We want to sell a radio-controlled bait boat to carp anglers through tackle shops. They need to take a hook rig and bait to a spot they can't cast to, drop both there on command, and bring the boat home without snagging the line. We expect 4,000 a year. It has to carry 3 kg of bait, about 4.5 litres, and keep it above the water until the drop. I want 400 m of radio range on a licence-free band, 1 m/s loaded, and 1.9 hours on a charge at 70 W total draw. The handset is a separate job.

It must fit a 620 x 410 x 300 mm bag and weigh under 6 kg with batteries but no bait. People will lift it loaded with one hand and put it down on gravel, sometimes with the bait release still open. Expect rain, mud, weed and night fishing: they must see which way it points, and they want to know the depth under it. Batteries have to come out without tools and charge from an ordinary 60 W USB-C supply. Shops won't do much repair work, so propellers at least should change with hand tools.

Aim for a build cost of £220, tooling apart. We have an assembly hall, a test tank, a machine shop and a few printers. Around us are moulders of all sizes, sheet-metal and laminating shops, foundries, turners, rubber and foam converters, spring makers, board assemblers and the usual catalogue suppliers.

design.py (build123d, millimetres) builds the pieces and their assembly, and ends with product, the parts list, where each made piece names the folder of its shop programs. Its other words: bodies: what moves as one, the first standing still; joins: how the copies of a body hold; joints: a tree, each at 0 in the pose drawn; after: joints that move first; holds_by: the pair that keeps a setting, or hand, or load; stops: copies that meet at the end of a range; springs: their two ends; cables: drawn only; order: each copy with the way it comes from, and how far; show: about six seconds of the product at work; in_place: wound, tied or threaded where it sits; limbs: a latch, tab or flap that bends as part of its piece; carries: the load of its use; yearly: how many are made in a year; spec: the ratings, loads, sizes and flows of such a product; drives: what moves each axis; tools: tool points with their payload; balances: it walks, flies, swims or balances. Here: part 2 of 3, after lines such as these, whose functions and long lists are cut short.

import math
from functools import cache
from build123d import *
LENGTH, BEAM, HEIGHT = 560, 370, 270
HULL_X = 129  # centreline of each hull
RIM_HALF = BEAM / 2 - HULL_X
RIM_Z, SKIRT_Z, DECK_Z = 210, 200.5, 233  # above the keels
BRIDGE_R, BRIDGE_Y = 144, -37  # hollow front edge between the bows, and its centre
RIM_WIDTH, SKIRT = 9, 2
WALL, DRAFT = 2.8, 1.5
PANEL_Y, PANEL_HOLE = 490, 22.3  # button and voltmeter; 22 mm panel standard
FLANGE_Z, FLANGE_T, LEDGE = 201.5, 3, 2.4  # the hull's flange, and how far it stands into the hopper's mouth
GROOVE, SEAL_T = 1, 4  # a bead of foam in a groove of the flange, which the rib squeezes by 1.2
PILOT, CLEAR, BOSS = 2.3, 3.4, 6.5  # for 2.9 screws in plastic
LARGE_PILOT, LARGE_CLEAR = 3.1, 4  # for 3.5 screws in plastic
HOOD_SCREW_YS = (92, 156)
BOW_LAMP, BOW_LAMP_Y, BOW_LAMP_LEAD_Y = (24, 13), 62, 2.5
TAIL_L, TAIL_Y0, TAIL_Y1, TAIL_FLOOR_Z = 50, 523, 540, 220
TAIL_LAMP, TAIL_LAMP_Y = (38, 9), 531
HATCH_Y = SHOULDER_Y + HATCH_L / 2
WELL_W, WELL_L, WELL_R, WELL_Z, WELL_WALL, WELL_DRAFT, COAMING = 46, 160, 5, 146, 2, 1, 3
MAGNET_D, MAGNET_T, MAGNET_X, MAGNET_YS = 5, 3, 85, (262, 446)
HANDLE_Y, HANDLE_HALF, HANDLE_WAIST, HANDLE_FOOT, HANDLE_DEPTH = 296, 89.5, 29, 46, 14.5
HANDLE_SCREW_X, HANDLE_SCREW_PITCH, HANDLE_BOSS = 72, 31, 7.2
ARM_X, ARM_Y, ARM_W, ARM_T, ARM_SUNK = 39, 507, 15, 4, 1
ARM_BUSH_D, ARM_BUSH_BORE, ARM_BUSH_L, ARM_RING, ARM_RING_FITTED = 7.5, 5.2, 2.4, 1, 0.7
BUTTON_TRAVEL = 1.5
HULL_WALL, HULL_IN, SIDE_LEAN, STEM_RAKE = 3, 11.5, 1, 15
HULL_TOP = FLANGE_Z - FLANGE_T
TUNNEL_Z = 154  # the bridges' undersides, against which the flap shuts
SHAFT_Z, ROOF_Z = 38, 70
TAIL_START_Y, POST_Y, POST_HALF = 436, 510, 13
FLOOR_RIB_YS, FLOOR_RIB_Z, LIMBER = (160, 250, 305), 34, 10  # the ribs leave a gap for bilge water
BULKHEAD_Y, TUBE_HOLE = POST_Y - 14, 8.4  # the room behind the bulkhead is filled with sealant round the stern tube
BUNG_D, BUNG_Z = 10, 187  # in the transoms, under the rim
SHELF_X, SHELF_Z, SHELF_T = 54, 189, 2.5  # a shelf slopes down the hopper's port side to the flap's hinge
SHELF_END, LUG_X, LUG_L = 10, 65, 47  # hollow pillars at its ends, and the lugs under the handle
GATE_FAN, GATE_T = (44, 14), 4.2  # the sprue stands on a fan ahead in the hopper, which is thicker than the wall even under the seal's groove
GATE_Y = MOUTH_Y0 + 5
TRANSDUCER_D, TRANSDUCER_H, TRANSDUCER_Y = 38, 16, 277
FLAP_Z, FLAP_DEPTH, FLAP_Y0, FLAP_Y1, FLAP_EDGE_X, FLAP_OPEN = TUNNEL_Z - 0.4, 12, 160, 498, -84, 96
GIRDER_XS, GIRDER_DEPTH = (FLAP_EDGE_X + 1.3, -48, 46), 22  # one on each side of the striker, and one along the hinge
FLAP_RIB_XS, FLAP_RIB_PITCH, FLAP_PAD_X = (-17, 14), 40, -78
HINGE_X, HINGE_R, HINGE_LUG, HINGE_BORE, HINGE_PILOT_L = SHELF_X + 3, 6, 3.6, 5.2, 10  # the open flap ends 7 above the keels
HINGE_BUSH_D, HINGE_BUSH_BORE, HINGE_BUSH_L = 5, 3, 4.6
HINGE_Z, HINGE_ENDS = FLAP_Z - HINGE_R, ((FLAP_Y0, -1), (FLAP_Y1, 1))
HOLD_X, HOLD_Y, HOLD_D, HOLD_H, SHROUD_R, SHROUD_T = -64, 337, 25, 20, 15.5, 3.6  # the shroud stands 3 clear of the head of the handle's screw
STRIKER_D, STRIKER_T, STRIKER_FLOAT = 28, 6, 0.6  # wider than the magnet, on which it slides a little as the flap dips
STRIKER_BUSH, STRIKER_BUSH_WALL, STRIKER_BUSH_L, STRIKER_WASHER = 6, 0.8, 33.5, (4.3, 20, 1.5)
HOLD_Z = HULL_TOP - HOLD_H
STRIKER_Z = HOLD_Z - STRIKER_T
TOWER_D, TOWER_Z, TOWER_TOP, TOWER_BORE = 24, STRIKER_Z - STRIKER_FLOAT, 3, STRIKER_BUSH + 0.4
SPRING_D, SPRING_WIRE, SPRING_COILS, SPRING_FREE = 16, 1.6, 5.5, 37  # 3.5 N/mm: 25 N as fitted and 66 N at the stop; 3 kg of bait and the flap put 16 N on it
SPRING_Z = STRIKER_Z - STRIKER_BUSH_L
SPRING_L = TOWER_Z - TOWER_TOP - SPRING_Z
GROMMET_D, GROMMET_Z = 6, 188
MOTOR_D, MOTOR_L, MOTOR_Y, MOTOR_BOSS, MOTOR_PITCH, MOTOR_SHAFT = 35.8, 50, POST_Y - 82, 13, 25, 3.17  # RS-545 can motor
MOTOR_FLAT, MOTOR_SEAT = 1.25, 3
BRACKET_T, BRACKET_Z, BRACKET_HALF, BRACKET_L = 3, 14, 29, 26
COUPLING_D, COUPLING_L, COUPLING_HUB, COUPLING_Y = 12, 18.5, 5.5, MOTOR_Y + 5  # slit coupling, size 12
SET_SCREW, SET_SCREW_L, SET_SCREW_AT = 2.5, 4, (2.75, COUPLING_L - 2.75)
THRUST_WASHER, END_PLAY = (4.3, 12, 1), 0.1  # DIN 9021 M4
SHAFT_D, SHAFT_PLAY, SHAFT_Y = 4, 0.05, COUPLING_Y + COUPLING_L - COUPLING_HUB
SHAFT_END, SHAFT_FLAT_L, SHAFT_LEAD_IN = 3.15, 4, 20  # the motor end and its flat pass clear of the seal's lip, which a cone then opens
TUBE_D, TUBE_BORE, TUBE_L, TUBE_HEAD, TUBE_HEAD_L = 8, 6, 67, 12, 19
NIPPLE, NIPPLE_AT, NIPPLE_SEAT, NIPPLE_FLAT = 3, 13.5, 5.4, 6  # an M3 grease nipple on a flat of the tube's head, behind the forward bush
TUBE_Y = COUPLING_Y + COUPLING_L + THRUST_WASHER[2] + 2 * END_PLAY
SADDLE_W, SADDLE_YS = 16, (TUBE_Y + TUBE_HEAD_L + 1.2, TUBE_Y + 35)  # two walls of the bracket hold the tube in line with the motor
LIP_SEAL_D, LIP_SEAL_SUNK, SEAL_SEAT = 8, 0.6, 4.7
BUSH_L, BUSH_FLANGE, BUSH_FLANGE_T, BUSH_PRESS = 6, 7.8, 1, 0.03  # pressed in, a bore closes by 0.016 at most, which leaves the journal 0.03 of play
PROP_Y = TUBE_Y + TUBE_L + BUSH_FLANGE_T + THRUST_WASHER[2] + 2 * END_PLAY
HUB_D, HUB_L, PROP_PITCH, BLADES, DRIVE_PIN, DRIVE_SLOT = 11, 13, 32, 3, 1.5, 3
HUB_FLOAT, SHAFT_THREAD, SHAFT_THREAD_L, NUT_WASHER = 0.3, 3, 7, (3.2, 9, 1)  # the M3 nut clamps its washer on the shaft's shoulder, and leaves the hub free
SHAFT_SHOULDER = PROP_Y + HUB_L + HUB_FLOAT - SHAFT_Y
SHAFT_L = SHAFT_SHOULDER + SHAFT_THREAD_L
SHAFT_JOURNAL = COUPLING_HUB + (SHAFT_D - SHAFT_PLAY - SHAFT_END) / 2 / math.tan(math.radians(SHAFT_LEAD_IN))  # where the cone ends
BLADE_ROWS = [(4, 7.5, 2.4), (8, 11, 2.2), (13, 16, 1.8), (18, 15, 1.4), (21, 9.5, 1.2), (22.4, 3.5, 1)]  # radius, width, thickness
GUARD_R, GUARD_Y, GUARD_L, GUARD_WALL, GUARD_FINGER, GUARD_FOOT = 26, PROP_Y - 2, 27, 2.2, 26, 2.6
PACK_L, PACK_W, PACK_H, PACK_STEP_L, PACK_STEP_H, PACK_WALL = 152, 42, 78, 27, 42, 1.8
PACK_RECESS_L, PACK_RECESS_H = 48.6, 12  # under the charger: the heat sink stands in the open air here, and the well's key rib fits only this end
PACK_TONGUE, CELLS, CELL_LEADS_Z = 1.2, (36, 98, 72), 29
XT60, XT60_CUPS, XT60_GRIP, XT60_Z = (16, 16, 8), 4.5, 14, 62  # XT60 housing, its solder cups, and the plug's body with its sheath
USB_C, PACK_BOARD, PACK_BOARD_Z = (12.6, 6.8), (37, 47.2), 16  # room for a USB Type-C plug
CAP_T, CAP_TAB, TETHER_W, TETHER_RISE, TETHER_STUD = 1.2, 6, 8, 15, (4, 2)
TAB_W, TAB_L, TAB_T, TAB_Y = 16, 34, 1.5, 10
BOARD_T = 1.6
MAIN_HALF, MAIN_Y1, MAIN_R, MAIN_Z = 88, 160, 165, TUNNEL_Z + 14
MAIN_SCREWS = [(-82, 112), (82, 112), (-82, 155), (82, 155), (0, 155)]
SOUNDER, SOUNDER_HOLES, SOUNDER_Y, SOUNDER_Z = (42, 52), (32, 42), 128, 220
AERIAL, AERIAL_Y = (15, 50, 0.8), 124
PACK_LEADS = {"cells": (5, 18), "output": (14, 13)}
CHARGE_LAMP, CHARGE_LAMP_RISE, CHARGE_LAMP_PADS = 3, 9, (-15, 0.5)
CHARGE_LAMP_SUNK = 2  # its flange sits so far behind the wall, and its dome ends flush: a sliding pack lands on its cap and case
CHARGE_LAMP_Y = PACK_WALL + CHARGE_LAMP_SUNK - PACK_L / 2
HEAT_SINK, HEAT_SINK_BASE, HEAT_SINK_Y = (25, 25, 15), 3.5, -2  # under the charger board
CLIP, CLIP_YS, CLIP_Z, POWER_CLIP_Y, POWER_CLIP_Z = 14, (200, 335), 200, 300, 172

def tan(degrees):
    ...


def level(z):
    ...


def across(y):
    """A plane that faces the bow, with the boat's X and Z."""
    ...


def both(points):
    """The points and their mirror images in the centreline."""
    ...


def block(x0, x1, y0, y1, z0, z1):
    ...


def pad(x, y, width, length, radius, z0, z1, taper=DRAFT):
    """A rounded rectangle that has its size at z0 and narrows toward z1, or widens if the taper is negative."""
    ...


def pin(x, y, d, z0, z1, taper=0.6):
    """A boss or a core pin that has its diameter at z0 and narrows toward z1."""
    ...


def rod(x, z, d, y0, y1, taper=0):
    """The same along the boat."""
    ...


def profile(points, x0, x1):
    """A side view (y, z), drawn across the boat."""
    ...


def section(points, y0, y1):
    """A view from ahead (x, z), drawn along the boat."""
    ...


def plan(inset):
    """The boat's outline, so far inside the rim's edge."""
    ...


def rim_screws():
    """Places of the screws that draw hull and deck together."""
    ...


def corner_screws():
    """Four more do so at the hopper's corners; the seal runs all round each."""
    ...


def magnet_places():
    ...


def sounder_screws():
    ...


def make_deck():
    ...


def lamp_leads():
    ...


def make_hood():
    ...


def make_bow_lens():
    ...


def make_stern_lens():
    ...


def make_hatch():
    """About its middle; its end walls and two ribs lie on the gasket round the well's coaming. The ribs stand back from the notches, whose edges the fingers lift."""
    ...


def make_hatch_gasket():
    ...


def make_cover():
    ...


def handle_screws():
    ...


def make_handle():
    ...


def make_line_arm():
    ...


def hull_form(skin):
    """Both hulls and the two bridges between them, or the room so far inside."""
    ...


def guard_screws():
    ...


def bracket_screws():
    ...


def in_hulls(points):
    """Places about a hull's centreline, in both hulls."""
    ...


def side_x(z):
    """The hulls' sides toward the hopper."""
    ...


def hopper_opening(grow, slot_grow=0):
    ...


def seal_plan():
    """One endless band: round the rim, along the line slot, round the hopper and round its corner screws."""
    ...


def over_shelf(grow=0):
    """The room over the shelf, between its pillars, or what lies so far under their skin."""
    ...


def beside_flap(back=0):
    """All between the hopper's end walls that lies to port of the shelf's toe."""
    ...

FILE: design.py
def shelf():
    """It narrows the hopper's floor, so that the flap is short enough to hang clear of the ground. It is open below, where the screws are driven."""
    with BuildPart() as part:
        add(over_shelf(SHELF_T))
        add(section([(0, TUNNEL_Z), (SHELF_X + 1.8, TUNNEL_Z), (SHELF_X + 2.4, HULL_TOP), (HULL_X, HULL_TOP), (HULL_X, FLANGE_Z), (0, FLANGE_Z)], 0, LENGTH))
        add(beside_flap(), mode=Mode.INTERSECT)
        add(over_shelf(), mode=Mode.SUBTRACT)
    return part.part


def shroud():
    """A skirt that keeps the bait off the release magnet and its striker."""
    def prism(radius, z0, z1, taper):
        return pad(HOLD_X - 20, HOLD_Y, 40 + 2 * radius, 2 * radius, radius - 1, z0, z1, taper)

    return prism(SHROUD_R + SHROUD_T, FLANGE_Z, FLAP_Z + 1, 1) - prism(SHROUD_R, HULL_TOP, FLAP_Z, -1)


@cache
def hull_moulding():
    with BuildPart() as hull:
        with BuildSketch(level(HULL_TOP)):
            add(plan(SKIRT + 0.3))
            add(hopper_opening(-LEDGE), mode=Mode.SUBTRACT)
            with Locations((-LUG_X - 10, HANDLE_Y)):  # starboard lug for the handle's screws
                RectangleRounded(20, LUG_L, 4)
        extrude(amount=FLANGE_T, dir=(0, 0, 1))
        add([hull_form(0), shelf(), shroud()])
        with BuildSketch(level(FLANGE_Z - GATE_T)) as fan:
            with Locations((0, GATE_Y)):
                Trapezoid(*GATE_FAN, 45)
            fillet(fan.vertices().group_by(Axis.Y)[-1], 6)
        extrude(amount=GATE_T)
        add(pad(6 - side_x(HULL_TOP), HANDLE_Y - HANDLE_SCREW_PITCH / 2 - 5.5, 16, 2, 0, HULL_TOP + 1, HULL_TOP - 22, 0.6))  # gusset under the lug
        for end, way in HINGE_ENDS:  # hinge lugs
            add(pad(HINGE_X, end + way * HINGE_BUSH_L / 2, 14, HINGE_LUG, 1, TUNNEL_Z + 1, HINGE_Z - HINGE_R, 0.6))
        with BuildPart(mode=Mode.SUBTRACT):
            add(hull_form(HULL_WALL))
            # floor ribs, stern tube bulkheads, bosses and the transducer's seat
            ribs = both([((RIM_HALF + LIMBER) / 2, y) for y in FLOOR_RIB_YS])
            add([pad(x, y, RIM_HALF, 2, 0, 1, FLOOR_RIB_Z, 0.6) for x, y in in_hulls(ribs)], mode=Mode.SUBTRACT)
            add([pad(x, BULKHEAD_Y, 2 * RIM_HALF, 3, 0, 1, SHAFT_Z + 10, 0.6) for x in (HULL_X, -HULL_X)], mode=Mode.SUBTRACT)
            add([pin(x, y, BOSS, BRACKET_Z, 0, -1) for x, y in in_hulls(bracket_screws())], mode=Mode.SUBTRACT)
            add([pin(x, y, BOSS + 0.5, ROOF_Z + 11, ROOF_Z, -1) for x, y in in_hulls(guard_screws())], mode=Mode.SUBTRACT)
            add([pin(x, y, BOSS, MAIN_Z, TUNNEL_Z + 1, -1) for x, y in MAIN_SCREWS], mode=Mode.SUBTRACT)
            add(pin(-HULL_X, TRANSDUCER_Y, TRANSDUCER_D + 4.4, 1, 11, 1) - pin(-HULL_X, TRANSDUCER_Y, TRANSDUCER_D + 0.3, 0, 12, -1), mode=Mode.SUBTRACT)
        with BuildSketch(level(FLANGE_Z - GROOVE)):
            add(seal_plan())
        extrude(amount=SEAL_T, dir=(0, 0, 1), mode=Mode.SUBTRACT)
        add([pin(x, y, PILOT + 0.1, BRACKET_Z + 1, HULL_WALL + 0.2) for x, y in in_hulls(bracket_screws())], mode=Mode.SUBTRACT)
        add([pin(x, y, PILOT + 0.1, ROOF_Z - 1, ROOF_Z + 8.5) for x, y in in_hulls(guard_screws())], mode=Mode.SUBTRACT)
        add([pin(x, y, PILOT + 0.1, MAIN_Z + 1, MAIN_Z - 10) for x, y in MAIN_SCREWS], mode=Mode.SUBTRACT)
        add([pin(x, y, d, FLANGE_Z + 1, HULL_TOP - 0.1, 0) for x, y, d in flange_holes()], mode=Mode.SUBTRACT)
        add([rod(x, SHAFT_Z, TUBE_HOLE, BULKHEAD_Y - 2, POST_Y + 1) for x in (HULL_X, -HULL_X)], mode=Mode.SUBTRACT)
    return hull.part


BUNG_Y = LENGTH - HULL_IN - (HULL_TOP - BUNG_Z) * tan(SIDE_LEAN)


def hull_drillings():
    """Holes (start, way, d, depth) for the release magnet's lead, the hinge's bushes and the bungs"""
    return [((-side_x(GROMMET_Z) - HULL_WALL - 0.5, HOLD_Y, GROMMET_Z), (1, 0, 0), GROMMET_D, HULL_WALL + 3),
            *[((HINGE_X, end + way * HINGE_BUSH_L, HINGE_Z), (0, -way, 0), HINGE_BORE, HINGE_BUSH_L + 2) for end, way in HINGE_ENDS],
            *[((x, BUNG_Y + 0.5, BUNG_Z), (0, -1, 0), BUNG_D, HULL_WALL + 5) for x in (HULL_X, -HULL_X)]]


def make_hull():
    with BuildPart() as hull:
        add(hull_moulding())
        add([Solid.make_cylinder(d / 2, depth, Plane(start, z_dir=way)) for start, way, d, depth in hull_drillings()], mode=Mode.SUBTRACT)
    return hull.part


def flange_holes():
    return [*[(x, y, CLEAR) for x, y in rim_screws()], *[(x, y, LARGE_CLEAR) for x, y in corner_screws() + handle_screws()], (HOLD_X, HOLD_Y, 4.5)]


@cache
def make_hull_seal():
    """A bead of two-part foam, dispensed into the flange's groove, where it cures and sticks; its back is drawn flat"""
    with BuildPart() as seal:
        with BuildSketch():
            add(seal_plan())
        extrude(amount=SEAL_T, dir=(0, 0, 1))
    return seal.part


# ---------------------------------------------------------------- flap and release

@cache
def make_flap():
    x, y, width, length = (FLAP_EDGE_X + HINGE_X + HINGE_R) / 2, (FLAP_Y0 + FLAP_Y1) / 2, HINGE_X + HINGE_R - FLAP_EDGE_X, FLAP_Y1 - FLAP_Y0
    bottom, under, keel = FLAP_Z - FLAP_DEPTH, FLAP_Z - WALL, FLAP_Z - GIRDER_DEPTH
    heel = HINGE_X + 2  # bevelled, so that it passes under the bridges
    cross_ribs = [HOLD_Y + (n + 0.5) * FLAP_RIB_PITCH for n in range(-4, 4)]
    with BuildPart() as flap:
        add(pad(x, y, width, length, 0, HINGE_Z, FLAP_Z, 1))
        fillet(flap.edges().group_by(Axis.Z)[-1].sort_by(Axis.X)[-1], HINGE_R - 0.2)
        add(pad(x, y, width, length, 0, HINGE_Z, bottom, 1))
        with BuildPart(mode=Mode.SUBTRACT) as room:
            add(pad(x, y, width - 2 * WALL + 0.4, length - 2 * WALL + 0.4, 0, bottom - 1, under, 1))
            fillet(room.edges().group_by(Axis.Z)[-1].sort_by(Axis.X)[-1], HINGE_R - WALL)
            add([pad(rib, y, 1.5, length, 0, FLAP_Z, bottom - 2, 0.6) for rib in FLAP_RIB_XS], mode=Mode.SUBTRACT)
            add([pad(x, rib, width, 1.5, 0, FLAP_Z, bottom - 2, 0.6) for rib in cross_ribs], mode=Mode.SUBTRACT)
            add([pad(HINGE_X + 1, end, 8.5, 26, 0, FLAP_Z, HINGE_Z - 3.6, 1) for end in (FLAP_Y0, FLAP_Y1)], mode=Mode.SUBTRACT)
        # fish-bellied girders
        belly = profile([(FLAP_Y0 + 1, under + 1), (FLAP_Y0 + 1, bottom), (HOLD_Y - 2 * FLAP_RIB_PITCH, keel), (HOLD_Y + 2 * FLAP_RIB_PITCH, keel), (FLAP_Y1 - 1, bottom),
                         (FLAP_Y1 - 1, under + 1)], FLAP_EDGE_X, HINGE_X)
        add([belly & pad(girder, y, 2.3, length, 0, FLAP_Z, keel - 1, 0.6) for girder in GIRDER_XS])
        add(section([(heel, bottom), (heel, bottom - 1), (HINGE_X + 10, bottom - 1), (HINGE_X + 10, HINGE_Z - 1), (HINGE_X + HINGE_R - 0.6, HINGE_Z - 1.6)], FLAP_Y0 - 1, FLAP_Y1 + 1),
            mode=Mode.SUBTRACT)
        # two pads at the free corners are drawn up against the bridges
        add([pin(FLAP_PAD_X, end - way * 2, 3.4, under + 1, TUNNEL_Z, 1) for end, way in HINGE_ENDS])
        # hollow tower for the striker's spring: its top guides the bush, and its foot stops the washer
        add(pin(HOLD_X, HOLD_Y, TOWER_D, under + 1, TOWER_Z, 2))
        add([pin(HOLD_X, HOLD_Y, SPRING_D + 2.4, under, TOWER_Z - TOWER_TOP, 2), pin(HOLD_X, HOLD_Y, TOWER_BORE, TOWER_Z - TOWER_TOP, TOWER_Z, 0)], mode=Mode.SUBTRACT)
        add([rod(HINGE_X, HINGE_Z, PILOT + 0.1, end + way, end - way * HINGE_PILOT_L, 0.6) for end, way in HINGE_ENDS], mode=Mode.SUBTRACT)
    return flap.part


def turned(points):
    """A round piece from its half section (radius, z)."""
    with BuildPart() as part:
        with BuildSketch(Plane.XZ):
            Polygon(*points, align=None)
        revolve(axis=Axis.Z)
    return part.part


def make_striker():
    with BuildPart() as striker:
        Cylinder(STRIKER_D / 2, STRIKER_T, align=(Align.CENTER, Align.CENTER, Align.MIN))
        chamfer(striker.edges().filter_by(GeomType.CIRCLE), 0.4)
        Hole(2)  # M4
    return striker.part


def make_striker_bush():
    """The striker's screw clamps it, and its tip then stays 1 short of the pole face."""
    return ring(STRIKER_BUSH - 2 * STRIKER_BUSH_WALL, STRIKER_BUSH, 0, STRIKER_BUSH_L)


def make_striker_spring():
    """It draws the shut flap home, lets it dip under a knock, and snatches the striker off the magnet at the release."""
    return ring(SPRING_D - 2 * SPRING_WIRE, SPRING_D, 0, SPRING_L)


def spacer(d, bore, length):
    """A bush that a screw clamps, so that a piece can turn on it."""
    with BuildPart() as bush:
        Cylinder(d / 2, length, align=(Align.CENTER, Align.CENTER, Align.MIN))
        chamfer(bush.edges().filter_by(GeomType.CIRCLE), 0.2)
        Hole(bore / 2)
    return bush.part


def make_arm_bush():
    return spacer(ARM_BUSH_D, ARM_BUSH_BORE, ARM_BUSH_L)


def make_hinge_bush():
    return spacer(HINGE_BUSH_D, HINGE_BUSH_BORE, HINGE_BUSH_L)


# ---------------------------------------------------------------- drives

@cache
def make_motor_bracket():
    """It carries both motor and stern tube, in bores that one pin moulds, so that the drive is built and run on the bench."""
    top, end = BRACKET_Z + BRACKET_T, SADDLE_YS[-1] + 2.5
    with BuildPart() as bracket:
        add(pad(0, MOTOR_Y + BRACKET_L / 2 - 2, 2 * BRACKET_HALF, BRACKET_L + 4, 3, BRACKET_Z, top, 1))
        add(pad(0, (MOTOR_Y + end) / 2, SADDLE_W + 2, end - MOTOR_Y, 1, BRACKET_Z, top, 1))
        add(pad(0, MOTOR_Y, MOTOR_D + 6, 2 * MOTOR_SEAT + 0.44, 0, BRACKET_Z + 1, SHAFT_Z + 13, 0.6))
        add([pad(0, y, SADDLE_W, 3.5, 0, BRACKET_Z + 1, SHAFT_Z + 7.5, 0.6) for y in SADDLE_YS])
        add(pad(0, (MOTOR_Y + SADDLE_YS[-1]) / 2, 2.4, SADDLE_YS[-1] - MOTOR_Y, 0, BRACKET_Z + 1, SHAFT_Z - MOTOR_BOSS / 2 - 2, 0.6))
        for x in (19, -19):
            gusset = profile([(MOTOR_Y, top - 1), (MOTOR_Y + BRACKET_L - 2, top - 1), (MOTOR_Y + BRACKET_T, SHAFT_Z + 10), (MOTOR_Y, SHAFT_Z + 10)], x - 3, x + 3)
            add(gusset & pad(x, MOTOR_Y, 2.2, 3 * BRACKET_L, 0, BRACKET_Z, HEIGHT / 4, 0.6))
        split(bisect_by=across(MOTOR_Y), keep=Keep.BOTTOM)
        add(bracket_bores(), mode=Mode.SUBTRACT)
        add([pin(x, y, CLEAR, BRACKET_Z, top + 1, 0) for x, y in bracket_screws()], mode=Mode.SUBTRACT)
    return bracket.part


def bracket_bores():
    """The motor's boss and screws, a seat for the tube's head, and the tube."""
    bores = [(0, MOTOR_BOSS + 0.05, MOTOR_Y + 4), (MOTOR_PITCH / 2, CLEAR, MOTOR_Y + 4), (-MOTOR_PITCH / 2, CLEAR, MOTOR_Y + 4),
             (0, TUBE_HEAD + 0.4, TUBE_Y + TUBE_HEAD_L), (0, TUBE_D + 0.05, SADDLE_YS[-1] + 3)]
    return [rod(x, SHAFT_Z, d, MOTOR_Y - 1, end) for x, d, end in bores]


def make_shaft():
    """It goes in from astern, so that its thread and cross hole never enter bushes or seal."""
    r, end, thread, flat_at = (SHAFT_D - SHAFT_PLAY) / 2, SHAFT_END / 2, SHAFT_THREAD / 2, COUPLING_Y + SET_SCREW_AT[1] - SHAFT_Y
    with BuildPart() as shaft:
        add(turned([(0, 0), (end - 0.3, 0), (end, 0.3), (end, COUPLING_HUB), (r, SHAFT_JOURNAL), (r, SHAFT_SHOULDER), (thread, SHAFT_SHOULDER),
                    (thread, SHAFT_L - 0.4), (thread - 0.4, SHAFT_L), (0, SHAFT_L)]))
        add(block(-SHAFT_D, SHAFT_D, -SHAFT_D, -MOTOR_FLAT, flat_at - SHAFT_FLAT_L / 2, flat_at + SHAFT_FLAT_L / 2), mode=Mode.SUBTRACT)
        with BuildSketch(Plane.YZ), Locations((0, DRIVE_PIN_Y - SHAFT_Y)):
            Circle(DRIVE_PIN / 2)
        extrude(amount=SHAFT_D, both=True, mode=Mode.SUBTRACT)
    return shaft.part


DRIVE_PIN_Y = PROP_Y + DRIVE_SLOT - DRIVE_PIN / 2


def make_stern_tube():
    with BuildPart() as tube:
        add(turned([(LIP_SEAL_D / 2 + 0.3, 0), (TUBE_HEAD / 2 - 0.5, 0), (TUBE_HEAD / 2, 0.5), (TUBE_HEAD / 2, TUBE_HEAD_L), (TUBE_D / 2, TUBE_HEAD_L),
                    (TUBE_D / 2, TUBE_L - 0.3), (TUBE_D / 2 - 0.3, TUBE_L), (TUBE_BORE / 2, TUBE_L), (TUBE_BORE / 2, SEAL_SEAT), (LIP_SEAL_D / 2, SEAL_SEAT),
                    (LIP_SEAL_D / 2, 0.3)]))
        with BuildSketch(Plane.XZ.offset(NIPPLE_SEAT)), Locations((0, NIPPLE_AT)):
            Rectangle(TUBE_HEAD, NIPPLE_FLAT)
        extrude(amount=TUBE_HEAD, mode=Mode.SUBTRACT)
        with BuildSketch(Plane.XZ), Locations((0, NIPPLE_AT)):
            Circle(NIPPLE / 2)
        extrude(amount=TUBE_HEAD, mode=Mode.SUBTRACT)
    return tube.part


def make_shaft_bush():
    r = (TUBE_BORE + BUSH_PRESS) / 2
    with BuildPart() as bush:
        add(turned([(SHAFT_D / 2, -BUSH_FLANGE_T), (BUSH_FLANGE / 2, -BUSH_FLANGE_T), (BUSH_FLANGE / 2, 0), (r, 0), (r, BUSH_L - 0.3), (r - 0.3, BUSH_L),
                    (SHAFT_D / 2, BUSH_L)]))
    return bush.part


def blade_chord(radius, width):
    """Half a blade's width, and how far its edges lie off the hub's middle."""
    return width / 2, width / 2 * PROP_PITCH / (2 * math.pi * max(radius, 6))


@cache
def make_propeller():
    with BuildPart() as blade:
        for radius, width, thick in BLADE_ROWS:
            u, v = blade_chord(radius, width)
            with BuildSketch(Plane.YZ.offset(radius).shift_origin((radius, 0, HUB_L / 2))):
                with BuildLine():
                    for s in (1, -1):
                        ThreePointArc((-u, -v + s * 0.4), (0, s * thick / 2), (u, v + s * 0.4))
                        Line((s * u, s * v - 0.4), (s * u, s * v + 0.4))
                make_face()
        loft()
    with BuildPart() as propeller:
        add([pin(0, 0, HUB_D, HUB_L / 2, end, 1) for end in (0, HUB_L)])
        with PolarLocations(0, BLADES):
            add(blade.part)
        add(pin(0, 0, SHAFT_D + 0.1, 0, HUB_L, 0), mode=Mode.SUBTRACT)
        add(pad(0, 0, 8.6, DRIVE_PIN + 0.15, 0, 0, DRIVE_SLOT, 0.6), mode=Mode.SUBTRACT)
    return propeller.part


def make_left_propeller():
    with BuildPart() as propeller:
        add(make_propeller())
        mirror(about=Plane.XZ, mode=Mode.REPLACE)
    return propeller.part


@cache
def make_guard():
    """Drawn along the shaft from the ring's forward edge; -Y is up."""
    outer, roof = GUARD_R + GUARD_WALL, SHAFT_Z - ROOF_Z
    with BuildPart() as guard:
        add(pin(0, 0, 2 * outer, 0, GUARD_L, 1))
        for side in (1, -1):  # feet
            add(pad(side * 19, roof + 6, 2.6, 16, 0, 0, GUARD_L - 1, 0.6))
            add(pad(side * 28.7, roof, 22, 5.4, 0, 0, GUARD_L - 1, 0.6))
        split(bisect_by=Plane.XZ.offset(-roof), keep=Keep.BOTTOM)
        add(pin(0, 0, 2 * GUARD_R, 0, GUARD_L - WALL, 1), mode=Mode.SUBTRACT)
        with BuildSketch(level(GUARD_L - WALL - 0.5)):  # windows between spokes and rings
            Circle(GUARD_R - 0.8)
            Circle(16, mode=Mode.SUBTRACT)
            Circle(14)
            Circle(4, mode=Mode.SUBTRACT)
            with PolarLocations(0, 3, 90, 180):
                Rectangle(2 * outer, 2, mode=Mode.SUBTRACT)
        extrude(amount=WALL + 1, mode=Mode.SUBTRACT)
        for start, length in ((-30, GUARD_FINGER), (60, GUARD_Y - POST_Y), (150, GUARD_FINGER)):  # fingers fend weed off the intake
            finger = pad(0, 0, GUARD_WALL - 0.3, 3.2, 0.6, 0.5, -length, 0.6)
            with PolarLocations(GUARD_R + GUARD_WALL / 2, 3, start, 90):
                add(finger)
        with BuildSketch(Plane.XZ.offset(-roof)), Locations(*[(x, y - GUARD_Y) for x, y in guard_screws()]):
            Circle(CLEAR / 2)
        extrude(amount=-4, mode=Mode.SUBTRACT)
    return guard.part


# ---------------------------------------------------------------- battery packs

def pack_outline(x, skin):
    """The stepped side view of a pack's case, so far from the seam and so far under its skin."""
    inset = skin + abs(x) * tan(1)
    y0, y1, step, recess = inset - PACK_L / 2, PACK_L / 2 - inset, PACK_STEP_L - PACK_L / 2 + inset, PACK_RECESS_L - PACK_L / 2 + inset
    hollow = [(recess, PACK_RECESS_H + inset), (step, PACK_STEP_H - inset)]
    with BuildSketch(Plane.YZ.offset(x)) as side:
        Polygon((y0, PACK_RECESS_H + inset), hollow[0], (recess, inset), (y1, inset), (y1, PACK_H - inset), (step, PACK_H - inset), hollow[1], (y0, PACK_STEP_H - inset), align=None)
        inner = [side.vertices().sort_by_distance(corner)[0] for corner in hollow]
        outer = side.vertices() - inner
        fillet(inner, 1 + skin)
        fillet(outer, 4 - skin)
    return side.sketch


@cache
def pack_half():
    """One half of a pack's case, from the seam toward +X."""
    def case(skin):
        with BuildPart() as part:
            loft([pack_outline(x, skin) for x in (-bool(skin) * 0.1, PACK_W / 2 - skin)], ruled=True)
            fillet(part.edges().group_by(Axis.X)[-1], 2.6 - skin)
        return part.part

    with BuildPart() as half:
        add(case(0))
        with BuildPart(mode=Mode.SUBTRACT):
            add(case(PACK_WALL))
            for z0, z1 in ((PACK_RECESS_H, PACK_BOARD_Z - 0.1), (PACK_BOARD_Z + BOARD_T + 0.1, PACK_BOARD_Z + BOARD_T + 1.3)):  # card slot
                add(block(PACK_BOARD[0] / 2 - 1.5, PACK_W, -PACK_L / 2, CELLS_Y0 - 1, z0, z1), mode=Mode.SUBTRACT)
            # a wall parts the cells from the charger and the socket's cups
            wall = Pos(PACK_W / 2, CELLS_Y0 - 0.9, PACK_H / 2) * Rot(Y=-90) * pad(0, 0, 2 * PACK_H, 1.5, 0, 0, PACK_W / 2 + 1, 0.5)
            add(wall - seam_notch(CELLS_Y0, CELL_LEADS_Z, 14, 6, 4), mode=Mode.SUBTRACT)
            # a rib on the end wall seats the charge lamp's flange
            reach = (PACK_W - CHARGE_LAMP) / 2 - 0.1
            rib = pad(0, 0, 1.5, 2 * (PACK_WALL + CHARGE_LAMP_SUNK + reach * tan(0.5)), 0, 0, reach, 0.5)
            add(Pos(PACK_W / 2, -PACK_L / 2, USB_Z + CHARGE_LAMP_RISE) * Rot(Y=-90) * rib, mode=Mode.SUBTRACT)
    return half.part


@cache
def make_battery_shell():
    with BuildPart() as shell:
        add(pack_half())
        # a tongue locates the lid for welding
        extrude(pack_outline(0, PACK_WALL / 2 + 0.05) - pack_outline(0, PACK_WALL - 0.05), PACK_TONGUE, dir=(-1, 0, 0))
        add(pack_windows(), mode=Mode.SUBTRACT)
    return shell.part


CELLS_Y0 = PACK_L / 2 - PACK_WALL - 0.8 - CELLS[1]
USB_Z = PACK_BOARD_Z + BOARD_T + 1.6
SOCKET_Y = PACK_STEP_L - PACK_L / 2
CHARGER_Y = PACK_WALL + 0.4 - PACK_L / 2 + PACK_BOARD[1] / 2


def seam_notch(y, z, width, length, height, grow=0):
    return Pos(-2, y, z) * Rot(Y=90) * pad(0, 0, height + 2 * grow, length + 2 * grow, 0, 0, width / 2 + 2 + grow, 0.6)


def pack_windows(grow=0):
    """Notches in the seam: output socket, charging port, charge lamp, the cap's tether, heat sink and lifting tab."""
    end = 1 - PACK_L / 2
    notches = [(SOCKET_Y + 1, XT60_Z, XT60[0] + 0.2, 4, XT60[2] + 0.3), (end, USB_Z, USB_C[0], 4, USB_C[1]), (end, USB_Z + CHARGE_LAMP_RISE, CHARGE_LAMP + 0.1, 4, CHARGE_LAMP + 0.1),
               (end, USB_Z + TETHER_RISE, TETHER_STUD[0] + 0.2, 4, TETHER_STUD[1] + 0.2), (CHARGER_Y + HEAT_SINK_Y, PACK_RECESS_H + 1, HEAT_SINK[0] + 0.3, HEAT_SINK[1] + 0.6, 4),
               (TAB_Y, PACK_H - 1, TAB_W + 0.3, TAB_T + 0.4, 4)]
    return [seam_notch(*notch, grow) for notch in notches]


def make_battery_lid():
    with BuildPart() as lid:
        add(pack_half())
        extrude(pack_outline(0, PACK_WALL / 2), PACK_TONGUE + 0.1, dir=(1, 0, 0), mode=Mode.SUBTRACT)
        add(pack_windows(), mode=Mode.SUBTRACT)
        mirror(about=Plane.YZ, mode=Mode.REPLACE)
    return lid.part


def make_battery_tab():
    """A soft pull tab whose foot is caught in the case's seam; it lies on the pack."""
    foot, t = PACK_H - PACK_WALL - 0.2, TAB_T
    with BuildPart() as tab:
        with BuildSketch(Plane.YZ) as side:
            Polygon((-3.5, foot - 1.2), (3.5, foot - 1.2), (3.5, foot), (t / 2, foot), (t / 2, PACK_H + 0.3), (TAB_L, PACK_H + 0.3), (TAB_L, PACK_H + 0.3 + t),
                    (-t / 2, PACK_H + 0.3 + t), (-t / 2, foot), (-3.5, foot), align=None)
            fillet(side.vertices().group_by(Axis.Y)[-1].sort_by(Axis.X)[0], t)
        extrude(amount=TAB_W / 2, both=True)
    return tab.part


def make_port_cap():
    """Its lifting tab hangs free below the case; its tether passes round the charge lamp to a stud that is caught in the seam. -Y is up."""
    with BuildPart() as cap:
        with BuildSketch():
            RectangleRounded(USB_C[0] + 5, USB_C[1] + 3, 2)
            with Locations((0, USB_C[1] / 2 + CAP_TAB / 2)):
                RectangleRounded(TETHER_W + 2, CAP_TAB + 3, 3)
            with Locations((0, -TETHER_RISE / 2 - 1.5)):
                RectangleRounded(TETHER_W, TETHER_RISE + 3, 2)
            with Locations((0, -CHARGE_LAMP_RISE)):
                Circle(CHARGE_LAMP / 2 + 0.7, mode=Mode.SUBTRACT)
        extrude(amount=-CAP_T)
        for z, grow, high in ((0, 0, PACK_WALL + 0.3), (PACK_WALL + 0.3, 1.2, 1.2)):
            with BuildSketch(level(z)), Locations((0, -TETHER_RISE)):
                Rectangle(TETHER_STUD[0] + grow, TETHER_STUD[1] + grow)
            extrude(amount=high)
        with BuildSketch():
            Rectangle(USB_C[0] + 0.1, USB_C[1] + 0.1)
        extrude(amount=PACK_WALL + 0.3)
        # two beads click in behind the wall
        with BuildSketch(level(PACK_WALL + 0.3)), Locations(*both([(USB_C[0] / 2, -1)])):
            Rectangle(1.2, 3)
        extrude(amount=0.8)
    return cap.part


# ---------------------------------------------------------------- boards

def bare_board(width, length, holes=(), d=3.2):
    with BuildPart() as board:
        with BuildSketch():
            Rectangle(width, length)
            if holes:
                with Locations(*holes):
                    Circle(d / 2, mode=Mode.SUBTRACT)
        extrude(amount=BOARD_T)
    return board.part

MAIN_CORNER_Y = BRIDGE_Y + math.sqrt(MAIN_R**2 - MAIN_HALF**2)


def make_main_board():
    with BuildPart() as board:
        with BuildSketch():
            with BuildLine():
                ThreePointArc((-MAIN_HALF, MAIN_CORNER_Y), (0, BRIDGE_Y + MAIN_R), (MAIN_HALF, MAIN_CORNER_Y))
                Polyline((MAIN_HALF, MAIN_CORNER_Y), (MAIN_HALF, MAIN_Y1), (-MAIN_HALF, MAIN_Y1), (-MAIN_HALF, MAIN_CORNER_Y))
            make_face()
            with Locations(*MAIN_SCREWS):
                Circle(1.6, mode=Mode.SUBTRACT)
        extrude(amount=BOARD_T, dir=(0, 0, 1))
    return board.part


def make_sounder_board():
    return bare_board(*SOUNDER, [(x + HULL_X, y - SOUNDER_Y) for x, y in sounder_screws()])


def make_bow_lamp_board():
    return bare_board(*BOW_LAMP)


def make_stern_lamp_board():
    return bare_board(*TAIL_LAMP, [(0, 0)], 2.2)


def make_charger_board():
    return bare_board(*PACK_BOARD, both(PACK_LEADS.values()), 2.15)



def pan_screw(d, length, head, high, point):
    with BuildPart() as screw:
        add(turned([(0, -length), (d / 2 - point / 2, -length), (d / 2, point - length), (d / 2, 0), (head / 2, 0), (head / 2, high / 2), (head / 3, high), (0, high)]))
        with BuildSketch(level(high)):
            Rectangle(head / 2, d / 5)
            Rectangle(d / 5, head / 2)
        extrude(amount=-high / 2, mode=Mode.SUBTRACT)
    return screw.part


def make_shell_screw():
    return pan_screw(2.9, 9.5, 5.5, 2.4, 2.3)


def make_long_screw():
    return pan_screw(2.9, 13, 5.5, 2.4, 2.3)


def make_lamp_screw():
    return pan_screw(2.2, 6.5, 4.2, 1.8, 1.8)


def make_handle_screw():
    return pan_screw(3.5, 45, 6.6, 2.9, 2.8)


def make_corner_screw():
    return pan_screw(3.5, 13, 6.6, 2.9, 2.8)


def make_motor_screw():
    return pan_screw(3, 6, 5.6, 2.4, 0.4)


def make_magnet_screw():
    return pan_screw(4, 8, 8, 3.1, 0.5)


def make_striker_screw():
    return pan_screw(4, 40, 8, 3.1, 0.5)


def make_arm_screw():
    with BuildPart() as screw:
        add(turned([(0, -10), (1.9, -10), (2.5, -9.4), (2.5, 0), (4.75, 0), (4.75, 0.4), (4.3, 1.1), (3.3, 2.1), (1.9, 2.75), (0, 2.75)]))
        with BuildSketch(level(2.75)):
            RegularPolygon(1.5, 6, major_radius=False)
        extrude(amount=-2, mode=Mode.SUBTRACT)
    return screw.part


def make_set_screw():
    with BuildPart() as screw:
        add(turned([(0, -SET_SCREW_L), (SET_SCREW / 2 - 0.3, -SET_SCREW_L), (SET_SCREW / 2, 0.3 - SET_SCREW_L), (SET_SCREW / 2, 0), (0, 0)]))
        with BuildSketch():
            RegularPolygon(0.65, 6, major_radius=False)
        extrude(amount=-1.2, mode=Mode.SUBTRACT)
    return screw.part


def ring(bore, outside, z0, z1):
    return turned([(bore / 2, z0), (outside / 2, z0), (outside / 2, z1), (bore / 2, z1)])


def dowel(d, length):
    return turned([(0, 0), (0.4 * d, 0), (d / 2, d / 10), (d / 2, length - d / 10), (0.4 * d, length), (0, length)])


def hexagon_nut(d, flats, high):
    with BuildPart() as nut:
        with BuildSketch():
            RegularPolygon(flats / 2, 6, major_radius=False)
            Circle(d / 2, mode=Mode.SUBTRACT)
        extrude(amount=high)
    return nut.part


def o_ring(bore, cord):
    return Solid.make_torus((bore + cord) / 2, cord / 2)


def make_insert():
    return ring(5, 6, -6, 0)


def make_thrust_washer():
    return ring(*THRUST_WASHER[:2], 0, THRUST_WASHER[2])


def make_lock_nut():
    with BuildPart() as nut:
        add([hexagon_nut(SHAFT_THREAD, 5.5, 2.4), ring(SHAFT_THREAD, 5.2, 2.4, 4)])
    return nut.part


def make_nut_washer():
    return ring(*NUT_WASHER[:2], 0, NUT_WASHER[2])


def make_grease_nipple():
    """The gun's point goes into its funnel; a sprung ball shuts it."""
    with BuildPart() as nipple:
        with BuildSketch():
            RegularPolygon(2.5, 6, major_radius=False)
        extrude(amount=3)
        add(pin(0, 0, NIPPLE, 0, -2.5, 0))
        add(pin(0, 0, 4, 3, 1.8, 45), mode=Mode.SUBTRACT)
    return nipple.part


def make_grease():
    """It fills the stern tube between the bushes, and the hollow of the lip seal is packed with it; drawn clear of the shaft"""
    return ring(SHAFT_D + 0.2, TUBE_BORE, SEAL_SEAT + BUSH_L, TUBE_L - BUSH_L)


def make_drive_pin():
    return dowel(DRIVE_PIN, 8)  # rolled and slit


def make_cover_magnet():
    return pin(0, 0, MAGNET_D, 0, MAGNET_T, 0)


def make_striker_washer():
    return ring(*STRIKER_WASHER[:2], 0, STRIKER_WASHER[2])


def make_friction_ring():
    return o_ring(ARM_BUSH_D, ARM_RING)


def make_coupling():
    """Slits between its hubs let it bend."""
    with BuildPart() as coupling:
        Cylinder(COUPLING_D / 2, COUPLING_L, align=(Align.CENTER, Align.CENTER, Align.MIN))
        chamfer(coupling.edges().filter_by(GeomType.CIRCLE), 0.3)
        add([pin(0, 0, MOTOR_SHAFT + 0.01, 0, COUPLING_L, 0), pin(0, 0, SHAFT_D + 1, COUPLING_HUB, COUPLING_L - COUPLING_HUB, 0)], mode=Mode.SUBTRACT)
        for n in range(4):
            with BuildSketch(level(COUPLING_HUB + 0.5 + 2 * n)), PolarLocations(COUPLING_D / 2 + 1, 2, 90 * n):
                Rectangle(COUPLING_D, COUPLING_D)
            extrude(amount=0.5, mode=Mode.SUBTRACT)
        with BuildSketch(Plane.XZ), Locations(*[(0, z) for z in SET_SCREW_AT]):
            Circle(SET_SCREW / 2)
        extrude(amount=COUPLING_D, mode=Mode.SUBTRACT)
    return coupling.part


def make_bung():
    """It lets the hull breathe through a membrane; pulled out, it lets bilge water be poured away."""
    r, back = BUNG_D / 2 + 0.2, -HULL_WALL - 0.1
    return turned([(0, 0), (r - 2, 0), (r - 2, back - 2), (r - 0.6, back - 2), (r + 0.6, back - 0.4), (r + 0.6, back), (r, back), (r, 0), (r + 2.3, 0), (r + 2.3, 1.5), (r + 1, 2.5), (0, 2.5)])


def make_lip_seal():
    return turned([(4.08, 0), (4.08, 3), (3.2, 3), (3.2, 0.8), (2.7, 0.8), (2.7, 2.4), (1.9, 2), (2.3, 0)])


def make_grommet():
    half, waist = HULL_WALL / 2, GROMMET_D / 2 + 0.3
    return turned([(1.6, -half - 1.5), (4.5, -half - 1.5), (4.5, -half), (waist, -half), (waist, half), (4.5, half), (4.5, half + 1.5), (1.6, half + 1.5)])


def make_cable_clip():
    """It stands on its adhesive face; the leads go in past the lip, from -X."""
    with BuildPart() as clip:
        Box(CLIP, CLIP, 1.2, align=(Align.CENTER, Align.CENTER, Align.MIN))
        with BuildSketch(Plane.XZ):
            Polygon((6, 1), (6, 6.4), (-6, 6.4), (-6, 5.2), (-5, 3.8), (-4.2, 5.2), (4.8, 5.2), (4.8, 1), align=None)
        extrude(amount=3, both=True)
    return clip.part


def make_motor_can():
    with BuildPart() as can:
        with BuildSketch():
            Circle(MOTOR_D / 2)
        extrude(amount=-MOTOR_L)
        fillet(can.edges().filter_by(GeomType.CIRCLE), 1.2)
        add(pin(0, 0, MOTOR_BOSS, -MOTOR_L - 4, 4, 0))
        add([block(x - 0.3, x + 0.3, -2, 2, -MOTOR_L - 6, 1 - MOTOR_L) for x in (MOTOR_PITCH / 2, -MOTOR_PITCH / 2)])
        add([pin(0, 0, MOTOR_SHAFT + 0.06, -MOTOR_L - 2, 5, 0), pin(0, 0, 23.6, -MOTOR_L + 7.8, -7.8, 0)], mode=Mode.SUBTRACT)
        add([pin(x, 0, 3, 0, -5, 0) for x in (MOTOR_PITCH / 2, -MOTOR_PITCH / 2)], mode=Mode.SUBTRACT)
    return can.part


def make_motor_rotor():
    with BuildPart() as rotor:
        add([pin(0, 0, MOTOR_SHAFT, -MOTOR_L - 1.8, 14, 0), pin(0, 0, 23, -MOTOR_L + 8, -8, 0)])
        add(block(-2, 2, -2, -MOTOR_FLAT, 6, 14), mode=Mode.SUBTRACT)
    return rotor.part


def make_release_magnet():
    with BuildPart() as magnet:
        Cylinder(HOLD_D / 2, HOLD_H, align=(Align.CENTER, Align.CENTER, Align.MIN))
        chamfer(magnet.edges().filter_by(GeomType.CIRCLE), 0.4)
        add(pin(0, 0, 4, HOLD_H, HOLD_H - 8, 0), mode=Mode.SUBTRACT)
    return magnet.part


def make_button_body():
    with BuildPart() as body:
        add(turned([(0, -28), (11, -28), (11, 0), (12.5, 0), (12.5, 1), (11.3, 2), (9.1, 2), (9.1, -3), (9.9, -3), (9.9, -4.5 - BUTTON_TRAVEL), (0, -4.5 - BUTTON_TRAVEL)]))
        add([block(x - 0.3, x + 0.3, -1.5, 1.5, -33, -27) for x in (2, -2)])
    return body.part


def make_button_cap():
    return turned([(0, -4.5), (9.8, -4.5), (9.8, -3), (9, -3), (9, 1.1), (8.6, 1.4), (0, 1.4)])


def make_button_nut():
    return hexagon_nut(22, 25, 3)


def make_voltmeter():
    with BuildPart() as meter:
        with BuildSketch(Plane.XZ):
            with BuildLine():
                Polyline((0, 9), (0, -26), (14, -26), (14, 0), (22, 0), (22, 2))
                TangentArc((0, 9), (22, 2), tangent=(1, 0))
            make_face()
        revolve(axis=Axis.Z)
        fillet(meter.edges().filter_by_position(Axis.Z, 1.9, 2.1), 1.5)
        add([block(x - 0.4, x + 0.4, -3, 3, -33, -25) for x in (2, -2)])
    return meter.part


def make_meter_nut():
    return hexagon_nut(28, 33, 5)


def make_transducer():
    return turned([(0, 0), (TRANSDUCER_D / 2, 0), (TRANSDUCER_D / 2, TRANSDUCER_H - 2), (TRANSDUCER_D / 2 - 2, TRANSDUCER_H), (0, TRANSDUCER_H)])


def make_aerial():
    with BuildPart() as aerial:
        Box(*AERIAL, align=(Align.CENTER, Align.CENTER, Align.MAX))
    return aerial.part


def make_charge_lamp():
    with BuildPart() as lamp:
        add(pin(0, 0, CHARGE_LAMP, 0, 4, 0))
        fillet(lamp.edges().sort_by(Axis.Z)[-1], 1.4)
        add(pin(0, 0, 3.8, 0, -1, 0))
    return lamp.part


def make_heat_sink():
    with BuildPart() as sink:
        Box(*HEAT_SINK, align=(Align.CENTER, Align.CENTER, Align.MAX))
        with BuildSketch(level(-HEAT_SINK_BASE)), GridLocations(4.8, 0, 5, 1):
            Rectangle(3.8, HEAT_SINK[1])
        extrude(amount=-HEAT_SINK[2], mode=Mode.SUBTRACT)
    return sink.part


def make_cells():
    with BuildPart() as cells:
        Box(*CELLS, align=(Align.CENTER, Align.MIN, Align.MIN))
        fillet(cells.edges(), 3)
    return cells.part


def xt60_nose(half=3):
    """The keyed nose of an XT60 plug."""
    with BuildPart() as nose:
        with BuildSketch(Plane.XZ):
            Polygon((-6.8, -half), (5, -half), (6.8, -1.2), (6.8, 1.2), (5, half), (-6.8, half), align=None)
        extrude(amount=8, dir=(0, 1, 0))
    return nose.part


def make_pack_socket():
    w, h = XT60[0] / 2, XT60[2] / 2
    with BuildPart() as socket:
        add([block(-w, w, 0, XT60[1], -h, h), block(-w - 1.5, w + 1.5, 0, 1, -h - 1.5, h + 1.5), block(-w - 1.5, w + 1.5, 1.2 + PACK_WALL, 2.2 + PACK_WALL, -h - 1.5, h + 1.5)])
        add([rod(x, 0, 4.3, XT60[1], XT60[1] + XT60_CUPS) for x in (3.6, -3.6)])
        add(xt60_nose(), mode=Mode.SUBTRACT)
    return socket.part


def make_battery_plug():
    w, h = XT60[0] / 2, XT60[2] / 2
    with BuildPart() as plug:
        add([block(-w, w, -XT60_GRIP, 0, -h, h), xt60_nose(3.02)])
    return plug.part


# ---------------------------------------------------------------- assembly

HULLS = (HULL_X, -HULL_X)  # copy 1 of a pair is to port, copy 2 to starboard
AFT, FORWARD, UP = Rot(X=-90), Rot(X=90), Rot(X=180)  # where a piece's own Z, or for UP a screw's shank, points
ARM_FLOOR = DECK_Z - ARM_SUNK
PACKS = [Pos(x, HATCH_Y, WELL_Z) * Rot(Z=180) for x in HULLS]  # cells forward, for trim
SHAFTS = [Pos(x, 0, SHAFT_Z) for x in HULLS]
HINGES = [Pos(HINGE_X, end, HINGE_Z) * Rot(X=-90 * way) for end, way in HINGE_ENDS]
CLIP_X = HULL_X - WELL_W / 2 - WELL_WALL + (DECK_Z + COAMING - CLIP_Z) * tan(WELL_DRAFT)  # on the wells' inboard walls
POWER_CLIP_X = HULL_X + WELL_W / 2 + WELL_WALL - (DECK_Z + COAMING - POWER_CLIP_Z) * tan(WELL_DRAFT)  # on their outboard walls
PLUG_Y = SOCKET_Y - 1

if __name__ == "__main__":
    shell_screw, long_screw, set_screw = make_shell_screw(), make_long_screw(), make_set_screw()
    bush, washer, magnet = make_shaft_bush(), make_thrust_washer(), make_cover_magnet()
    assembly = Compound(children=[
        Location() * make_hull(),  # Hull-1
        Pos(Z=FLANGE_Z - GROOVE) * make_hull_seal(),  # Hull seal-1
        *[Pos(x, BUNG_Y, BUNG_Z) * Rot(X=-90 - SIDE_LEAN) * make_bung() for x in HULLS],  # Bung
        Location() * make_deck(),  # Deck-1
        *[Pos(x, y, HULL_TOP) * UP * shell_screw for x, y in rim_screws()],  # Rim screw
        *[Pos(x, y, HULL_TOP) * UP * make_corner_screw() for x, y in corner_screws()],  # Corner screw
        *[Pos(x) * make_hood() for x in HULLS],  # Hood
        *[Pos(x, y, DECK_Z - WALL) * UP * shell_screw for x in HULLS for y in HOOD_SCREW_YS],  # Hood screw
        *[Pos(x) * make_bow_lens() for x in HULLS],  # Bow lens
        *[Pos(x, BOW_LAMP_Y + BOARD_T / 2, DECK_Z + BOW_LAMP[1] / 2) * FORWARD * make_bow_lamp_board() for x in HULLS],  # Bow lamp board
        *[Pos(x) * make_stern_lens() for x in HULLS],  # Stern lens
        *[Pos(x, TAIL_LAMP_Y, TAIL_FLOOR_Z + 3) * make_stern_lamp_board() for x in HULLS],  # Stern lamp board
        *[Pos(x, TAIL_LAMP_Y, TAIL_FLOOR_Z + 3 + BOARD_T) * make_lamp_screw() for x in HULLS],  # Lamp screw
        *[Pos(x, HATCH_Y, DECK_Z) * make_hatch_gasket() for x in HULLS],  # Hatch gasket
        *[Pos(x, HATCH_Y) * make_hatch() for x in HULLS],  # Hatch
        Location() * make_handle(),  # Handle-1
        *[Pos(x, y, HULL_TOP) * UP * make_handle_screw() for x, y in handle_screws()],  # Handle screw
        Location() * make_cover(),  # Cover-1
        *[Pos(x, y, DECK_Z) * magnet for x, y in magnet_places()],  # Cover magnet
        *[Pos(x, y, DECK_Z - MAGNET_T) * magnet for x, y in magnet_places()],  # Deck magnet
        Location() * make_line_arm(),  # Line arm-1
        *[Pos(x, ARM_Y, ARM_FLOOR) * make_insert() for x in (ARM_X, -ARM_X)],  # Insert
        *[Pos(x, ARM_Y, ARM_FLOOR) * make_arm_bush() for x in (ARM_X, -ARM_X)],  # Arm bush
        Pos(-ARM_X, ARM_Y, ARM_FLOOR + ARM_BUSH_L - ARM_RING_FITTED / 2) * make_friction_ring(),  # Friction ring-1
        *[Pos(x, ARM_Y, ARM_FLOOR + ARM_BUSH_L) * make_arm_screw() for x in (ARM_X, -ARM_X)],  # Arm screw
        Pos(HULL_X, PANEL_Y, DECK_Z) * make_button_body(),  # Button body-1
        Pos(HULL_X, PANEL_Y, DECK_Z) * make_button_cap(),  # Button cap-1
        Pos(HULL_X, PANEL_Y, DECK_Z - WALL) * UP * make_button_nut(),  # Button nut-1
        Pos(-HULL_X, PANEL_Y, DECK_Z) * make_voltmeter(),  # Voltmeter-1
        Pos(-HULL_X, PANEL_Y, DECK_Z - WALL) * UP * make_meter_nut(),  # Meter nut-1
        Location() * make_flap(),  # Flap-1
        *[at * make_hinge_bush() for at in HINGES],  # Hinge bush
        *[at * Pos(Z=HINGE_BUSH_L) * long_screw for at in HINGES],  # Hinge screw
        Pos(HOLD_X, HOLD_Y, STRIKER_Z) * make_striker(),  # Striker-1
        Pos(HOLD_X, HOLD_Y, SPRING_Z) * make_striker_bush(),  # Striker bush-1
        Pos(HOLD_X, HOLD_Y, SPRING_Z) * make_striker_spring(),  # Striker spring-1
        Pos(HOLD_X, HOLD_Y, SPRING_Z) * UP * make_striker_washer(),  # Striker washer-1
        Pos(HOLD_X, HOLD_Y, SPRING_Z - STRIKER_WASHER[2]) * UP * make_striker_screw(),  # Striker screw-1
        Pos(HOLD_X, HOLD_Y, HOLD_Z) * make_release_magnet(),  # Release magnet-1
        Pos(HOLD_X, HOLD_Y, FLANGE_Z) * make_magnet_screw(),  # Magnet screw-1
        Pos(-side_x(GROMMET_Z) - HULL_WALL / 2, HOLD_Y, GROMMET_Z) * Rot(Y=90) * make_grommet(),  # Hull grommet-1
        *[Pos(x, y, z - WALL / 2) * make_grommet() for x, y, z in lamp_leads()],  # Deck grommet
        *[Rot(Z=90 + 90 * side) * Pos(-CLIP_X, -side * y, CLIP_Z) * Rot(Y=90 + WELL_DRAFT) * make_cable_clip() for side in (1, -1) for y in CLIP_YS],  # Cable clip
        *[Rot(Z=90 - 90 * side) * Pos(POWER_CLIP_X, side * POWER_CLIP_Y, POWER_CLIP_Z) * Rot(Y=90 + WELL_DRAFT) * make_cable_clip() for side in (1, -1)],  # Cable clip
        *[Pos(x) * make_motor_bracket() for x in HULLS],  # Motor bracket
        *[Pos(x, y, BRACKET_Z + BRACKET_T) * long_screw for x, y in in_hulls(bracket_screws())],  # Bracket screw
        *[at * Pos(Y=MOTOR_Y) * AFT * make_motor_can() for at in SHAFTS],  # Motor can
        *[at * Pos(Y=MOTOR_Y) * AFT * make_motor_rotor() for at in SHAFTS],  # Motor rotor
        *[at * Pos(s * MOTOR_PITCH / 2, MOTOR_Y + MOTOR_SEAT) * AFT * make_motor_screw() for at in SHAFTS for s in (1, -1)],  # Motor screw
        *[at * Pos(Y=COUPLING_Y) * AFT * make_coupling() for at in SHAFTS],  # Coupling
        *[at * Pos(0, COUPLING_Y + y, MOTOR_FLAT + SET_SCREW_L) * set_screw for at in SHAFTS for y in SET_SCREW_AT],  # Set screw
        *[at * Pos(Y=SHAFT_Y) * AFT * make_shaft() for at in SHAFTS],  # Shaft
        *[at * Pos(Y=TUBE_Y) * AFT * make_stern_tube() for at in SHAFTS],  # Stern tube
        *[at * end * bush for at in SHAFTS for end in (Pos(Y=TUBE_Y + SEAL_SEAT) * AFT, Pos(Y=TUBE_Y + TUBE_L) * FORWARD)],  # Shaft bush
        *[at * Pos(Y=TUBE_Y + LIP_SEAL_SUNK) * AFT * make_lip_seal() for at in SHAFTS],  # Lip seal
        *[at * Pos(0, TUBE_Y + NIPPLE_AT, NIPPLE_SEAT) * make_grease_nipple() for at in SHAFTS],  # Grease nipple
        *[at * Pos(Y=TUBE_Y) * AFT * make_grease() for at in SHAFTS],  # Grease
        *[at * Pos(Y=y - END_PLAY) * FORWARD * washer for at in SHAFTS for y in (TUBE_Y, PROP_Y)],  # Thrust washer
        *[at * Pos(-4, DRIVE_PIN_Y) * Rot(Y=90) * make_drive_pin() for at in SHAFTS],  # Drive pin
        SHAFTS[0] * Pos(Y=PROP_Y) * AFT * make_left_propeller(),  # Left propeller-1
        SHAFTS[1] * Pos(Y=PROP_Y) * AFT * make_propeller(),  # Propeller-1
        *[at * Pos(Y=SHAFT_Y + SHAFT_SHOULDER) * AFT * make_nut_washer() for at in SHAFTS],  # Nut washer
        *[at * Pos(Y=SHAFT_Y + SHAFT_SHOULDER + NUT_WASHER[2]) * AFT * make_lock_nut() for at in SHAFTS],  # Lock nut
        *[at * Pos(Y=GUARD_Y) * AFT * make_guard() for at in SHAFTS],  # Guard
        *[Pos(x, y, ROOF_Z - GUARD_FOOT) * UP * shell_screw for x, y in in_hulls(guard_screws())],  # Guard screw
        Pos(Z=MAIN_Z) * make_main_board(),  # Main board-1
        *[Pos(x, y, MAIN_Z + BOARD_T) * shell_screw for x, y in MAIN_SCREWS],  # Board screw
        Pos(-HULL_X, SOUNDER_Y, SOUNDER_Z + BOARD_T) * Rot(Y=180) * make_sounder_board(),  # Sounder board-1
        *[Pos(x, y, SOUNDER_Z) * UP * shell_screw for x, y in sounder_screws()],  # Sounder screw
        Pos(HULL_X, AERIAL_Y, DECK_Z - WALL) * make_aerial(),  # Aerial-1
        Pos(-HULL_X, TRANSDUCER_Y, HULL_WALL) * make_transducer(),  # Transducer-1
        *[at * make_battery_shell() for at in PACKS],  # Battery shell
        *[at * make_battery_lid() for at in PACKS],  # Battery lid
        *[at * Pos(PACK_W / 2 - PACK_WALL - CELLS[0] / 2 - 0.1, CELLS_Y0, PACK_WALL + 0.4) * make_cells() for at in PACKS],  # Cells
        *[at * Pos(0, CHARGER_Y, PACK_BOARD_Z) * make_charger_board() for at in PACKS],  # Charger board
        *[at * Pos(0, CHARGER_Y + HEAT_SINK_Y, PACK_BOARD_Z) * make_heat_sink() for at in PACKS],  # Heat sink
        *[at * Pos(0, CHARGE_LAMP_Y + 0.05, USB_Z + CHARGE_LAMP_RISE) * FORWARD * make_charge_lamp() for at in PACKS],  # Charge lamp
        *[at * Pos(0, PLUG_Y, XT60_Z) * make_pack_socket() for at in PACKS],  # Pack socket
        *[at * Pos(Y=TAB_Y) * make_battery_tab() for at in PACKS],  # Battery tab
        *[at * Pos(0, -PACK_L / 2, USB_Z) * AFT * make_port_cap() for at in PACKS],  # Port cap
        *[at * Pos(0, PLUG_Y, XT60_Z) * make_battery_plug() for at in PACKS],  # Battery plug
    ])


def copies(name, *numbers):
    return [f"{name}-{n}" for n in numbers]


def every(name, count):
    return copies(name, *range(1, count + 1))


def put(names, way=(0, 0, 1), travel=60):
    return {"put": [names] if isinstance(names, str) else names, "from": list(way), "travel": travel}


def made(name, material, finish, **more):
    return {name: {"folder": name.lower().replace(" ", "_"), "material": material, "finish": finish, **more}}


def thread(male, d, pitch, start, end, x=0):
    return {"male": male, "d": d, "pitch": pitch, "from": [x, 0, start], "to": [x, 0, end]}


def cable(d, colour, first, points, last):
    """A lead through the points, leaving the first and reaching the last in the given directions."""
    ways = [first, *[(Vector(b) - Vector(p)).normalized() + (Vector(p) - Vector(a)).normalized() for a, p, b in zip(points, points[1:], points[2:])], last]
    return {"d": d, "finish": f"{colour} rubber",
            "through": [["boat", [round(v, 1) for v in point], [round(v, 2) for v in Vector(way).normalized()]] for point, way in zip(points, ways)]}


ABOVE, BELOW, AHEAD, ASTERN, PORT, STARBOARD = (0, 0, 1), (0, 0, -1), (0, -1, 0), (0, 1, 0), (1, 0, 0), (-1, 0, 0)
MAIN_TOP = MAIN_Z + BOARD_T
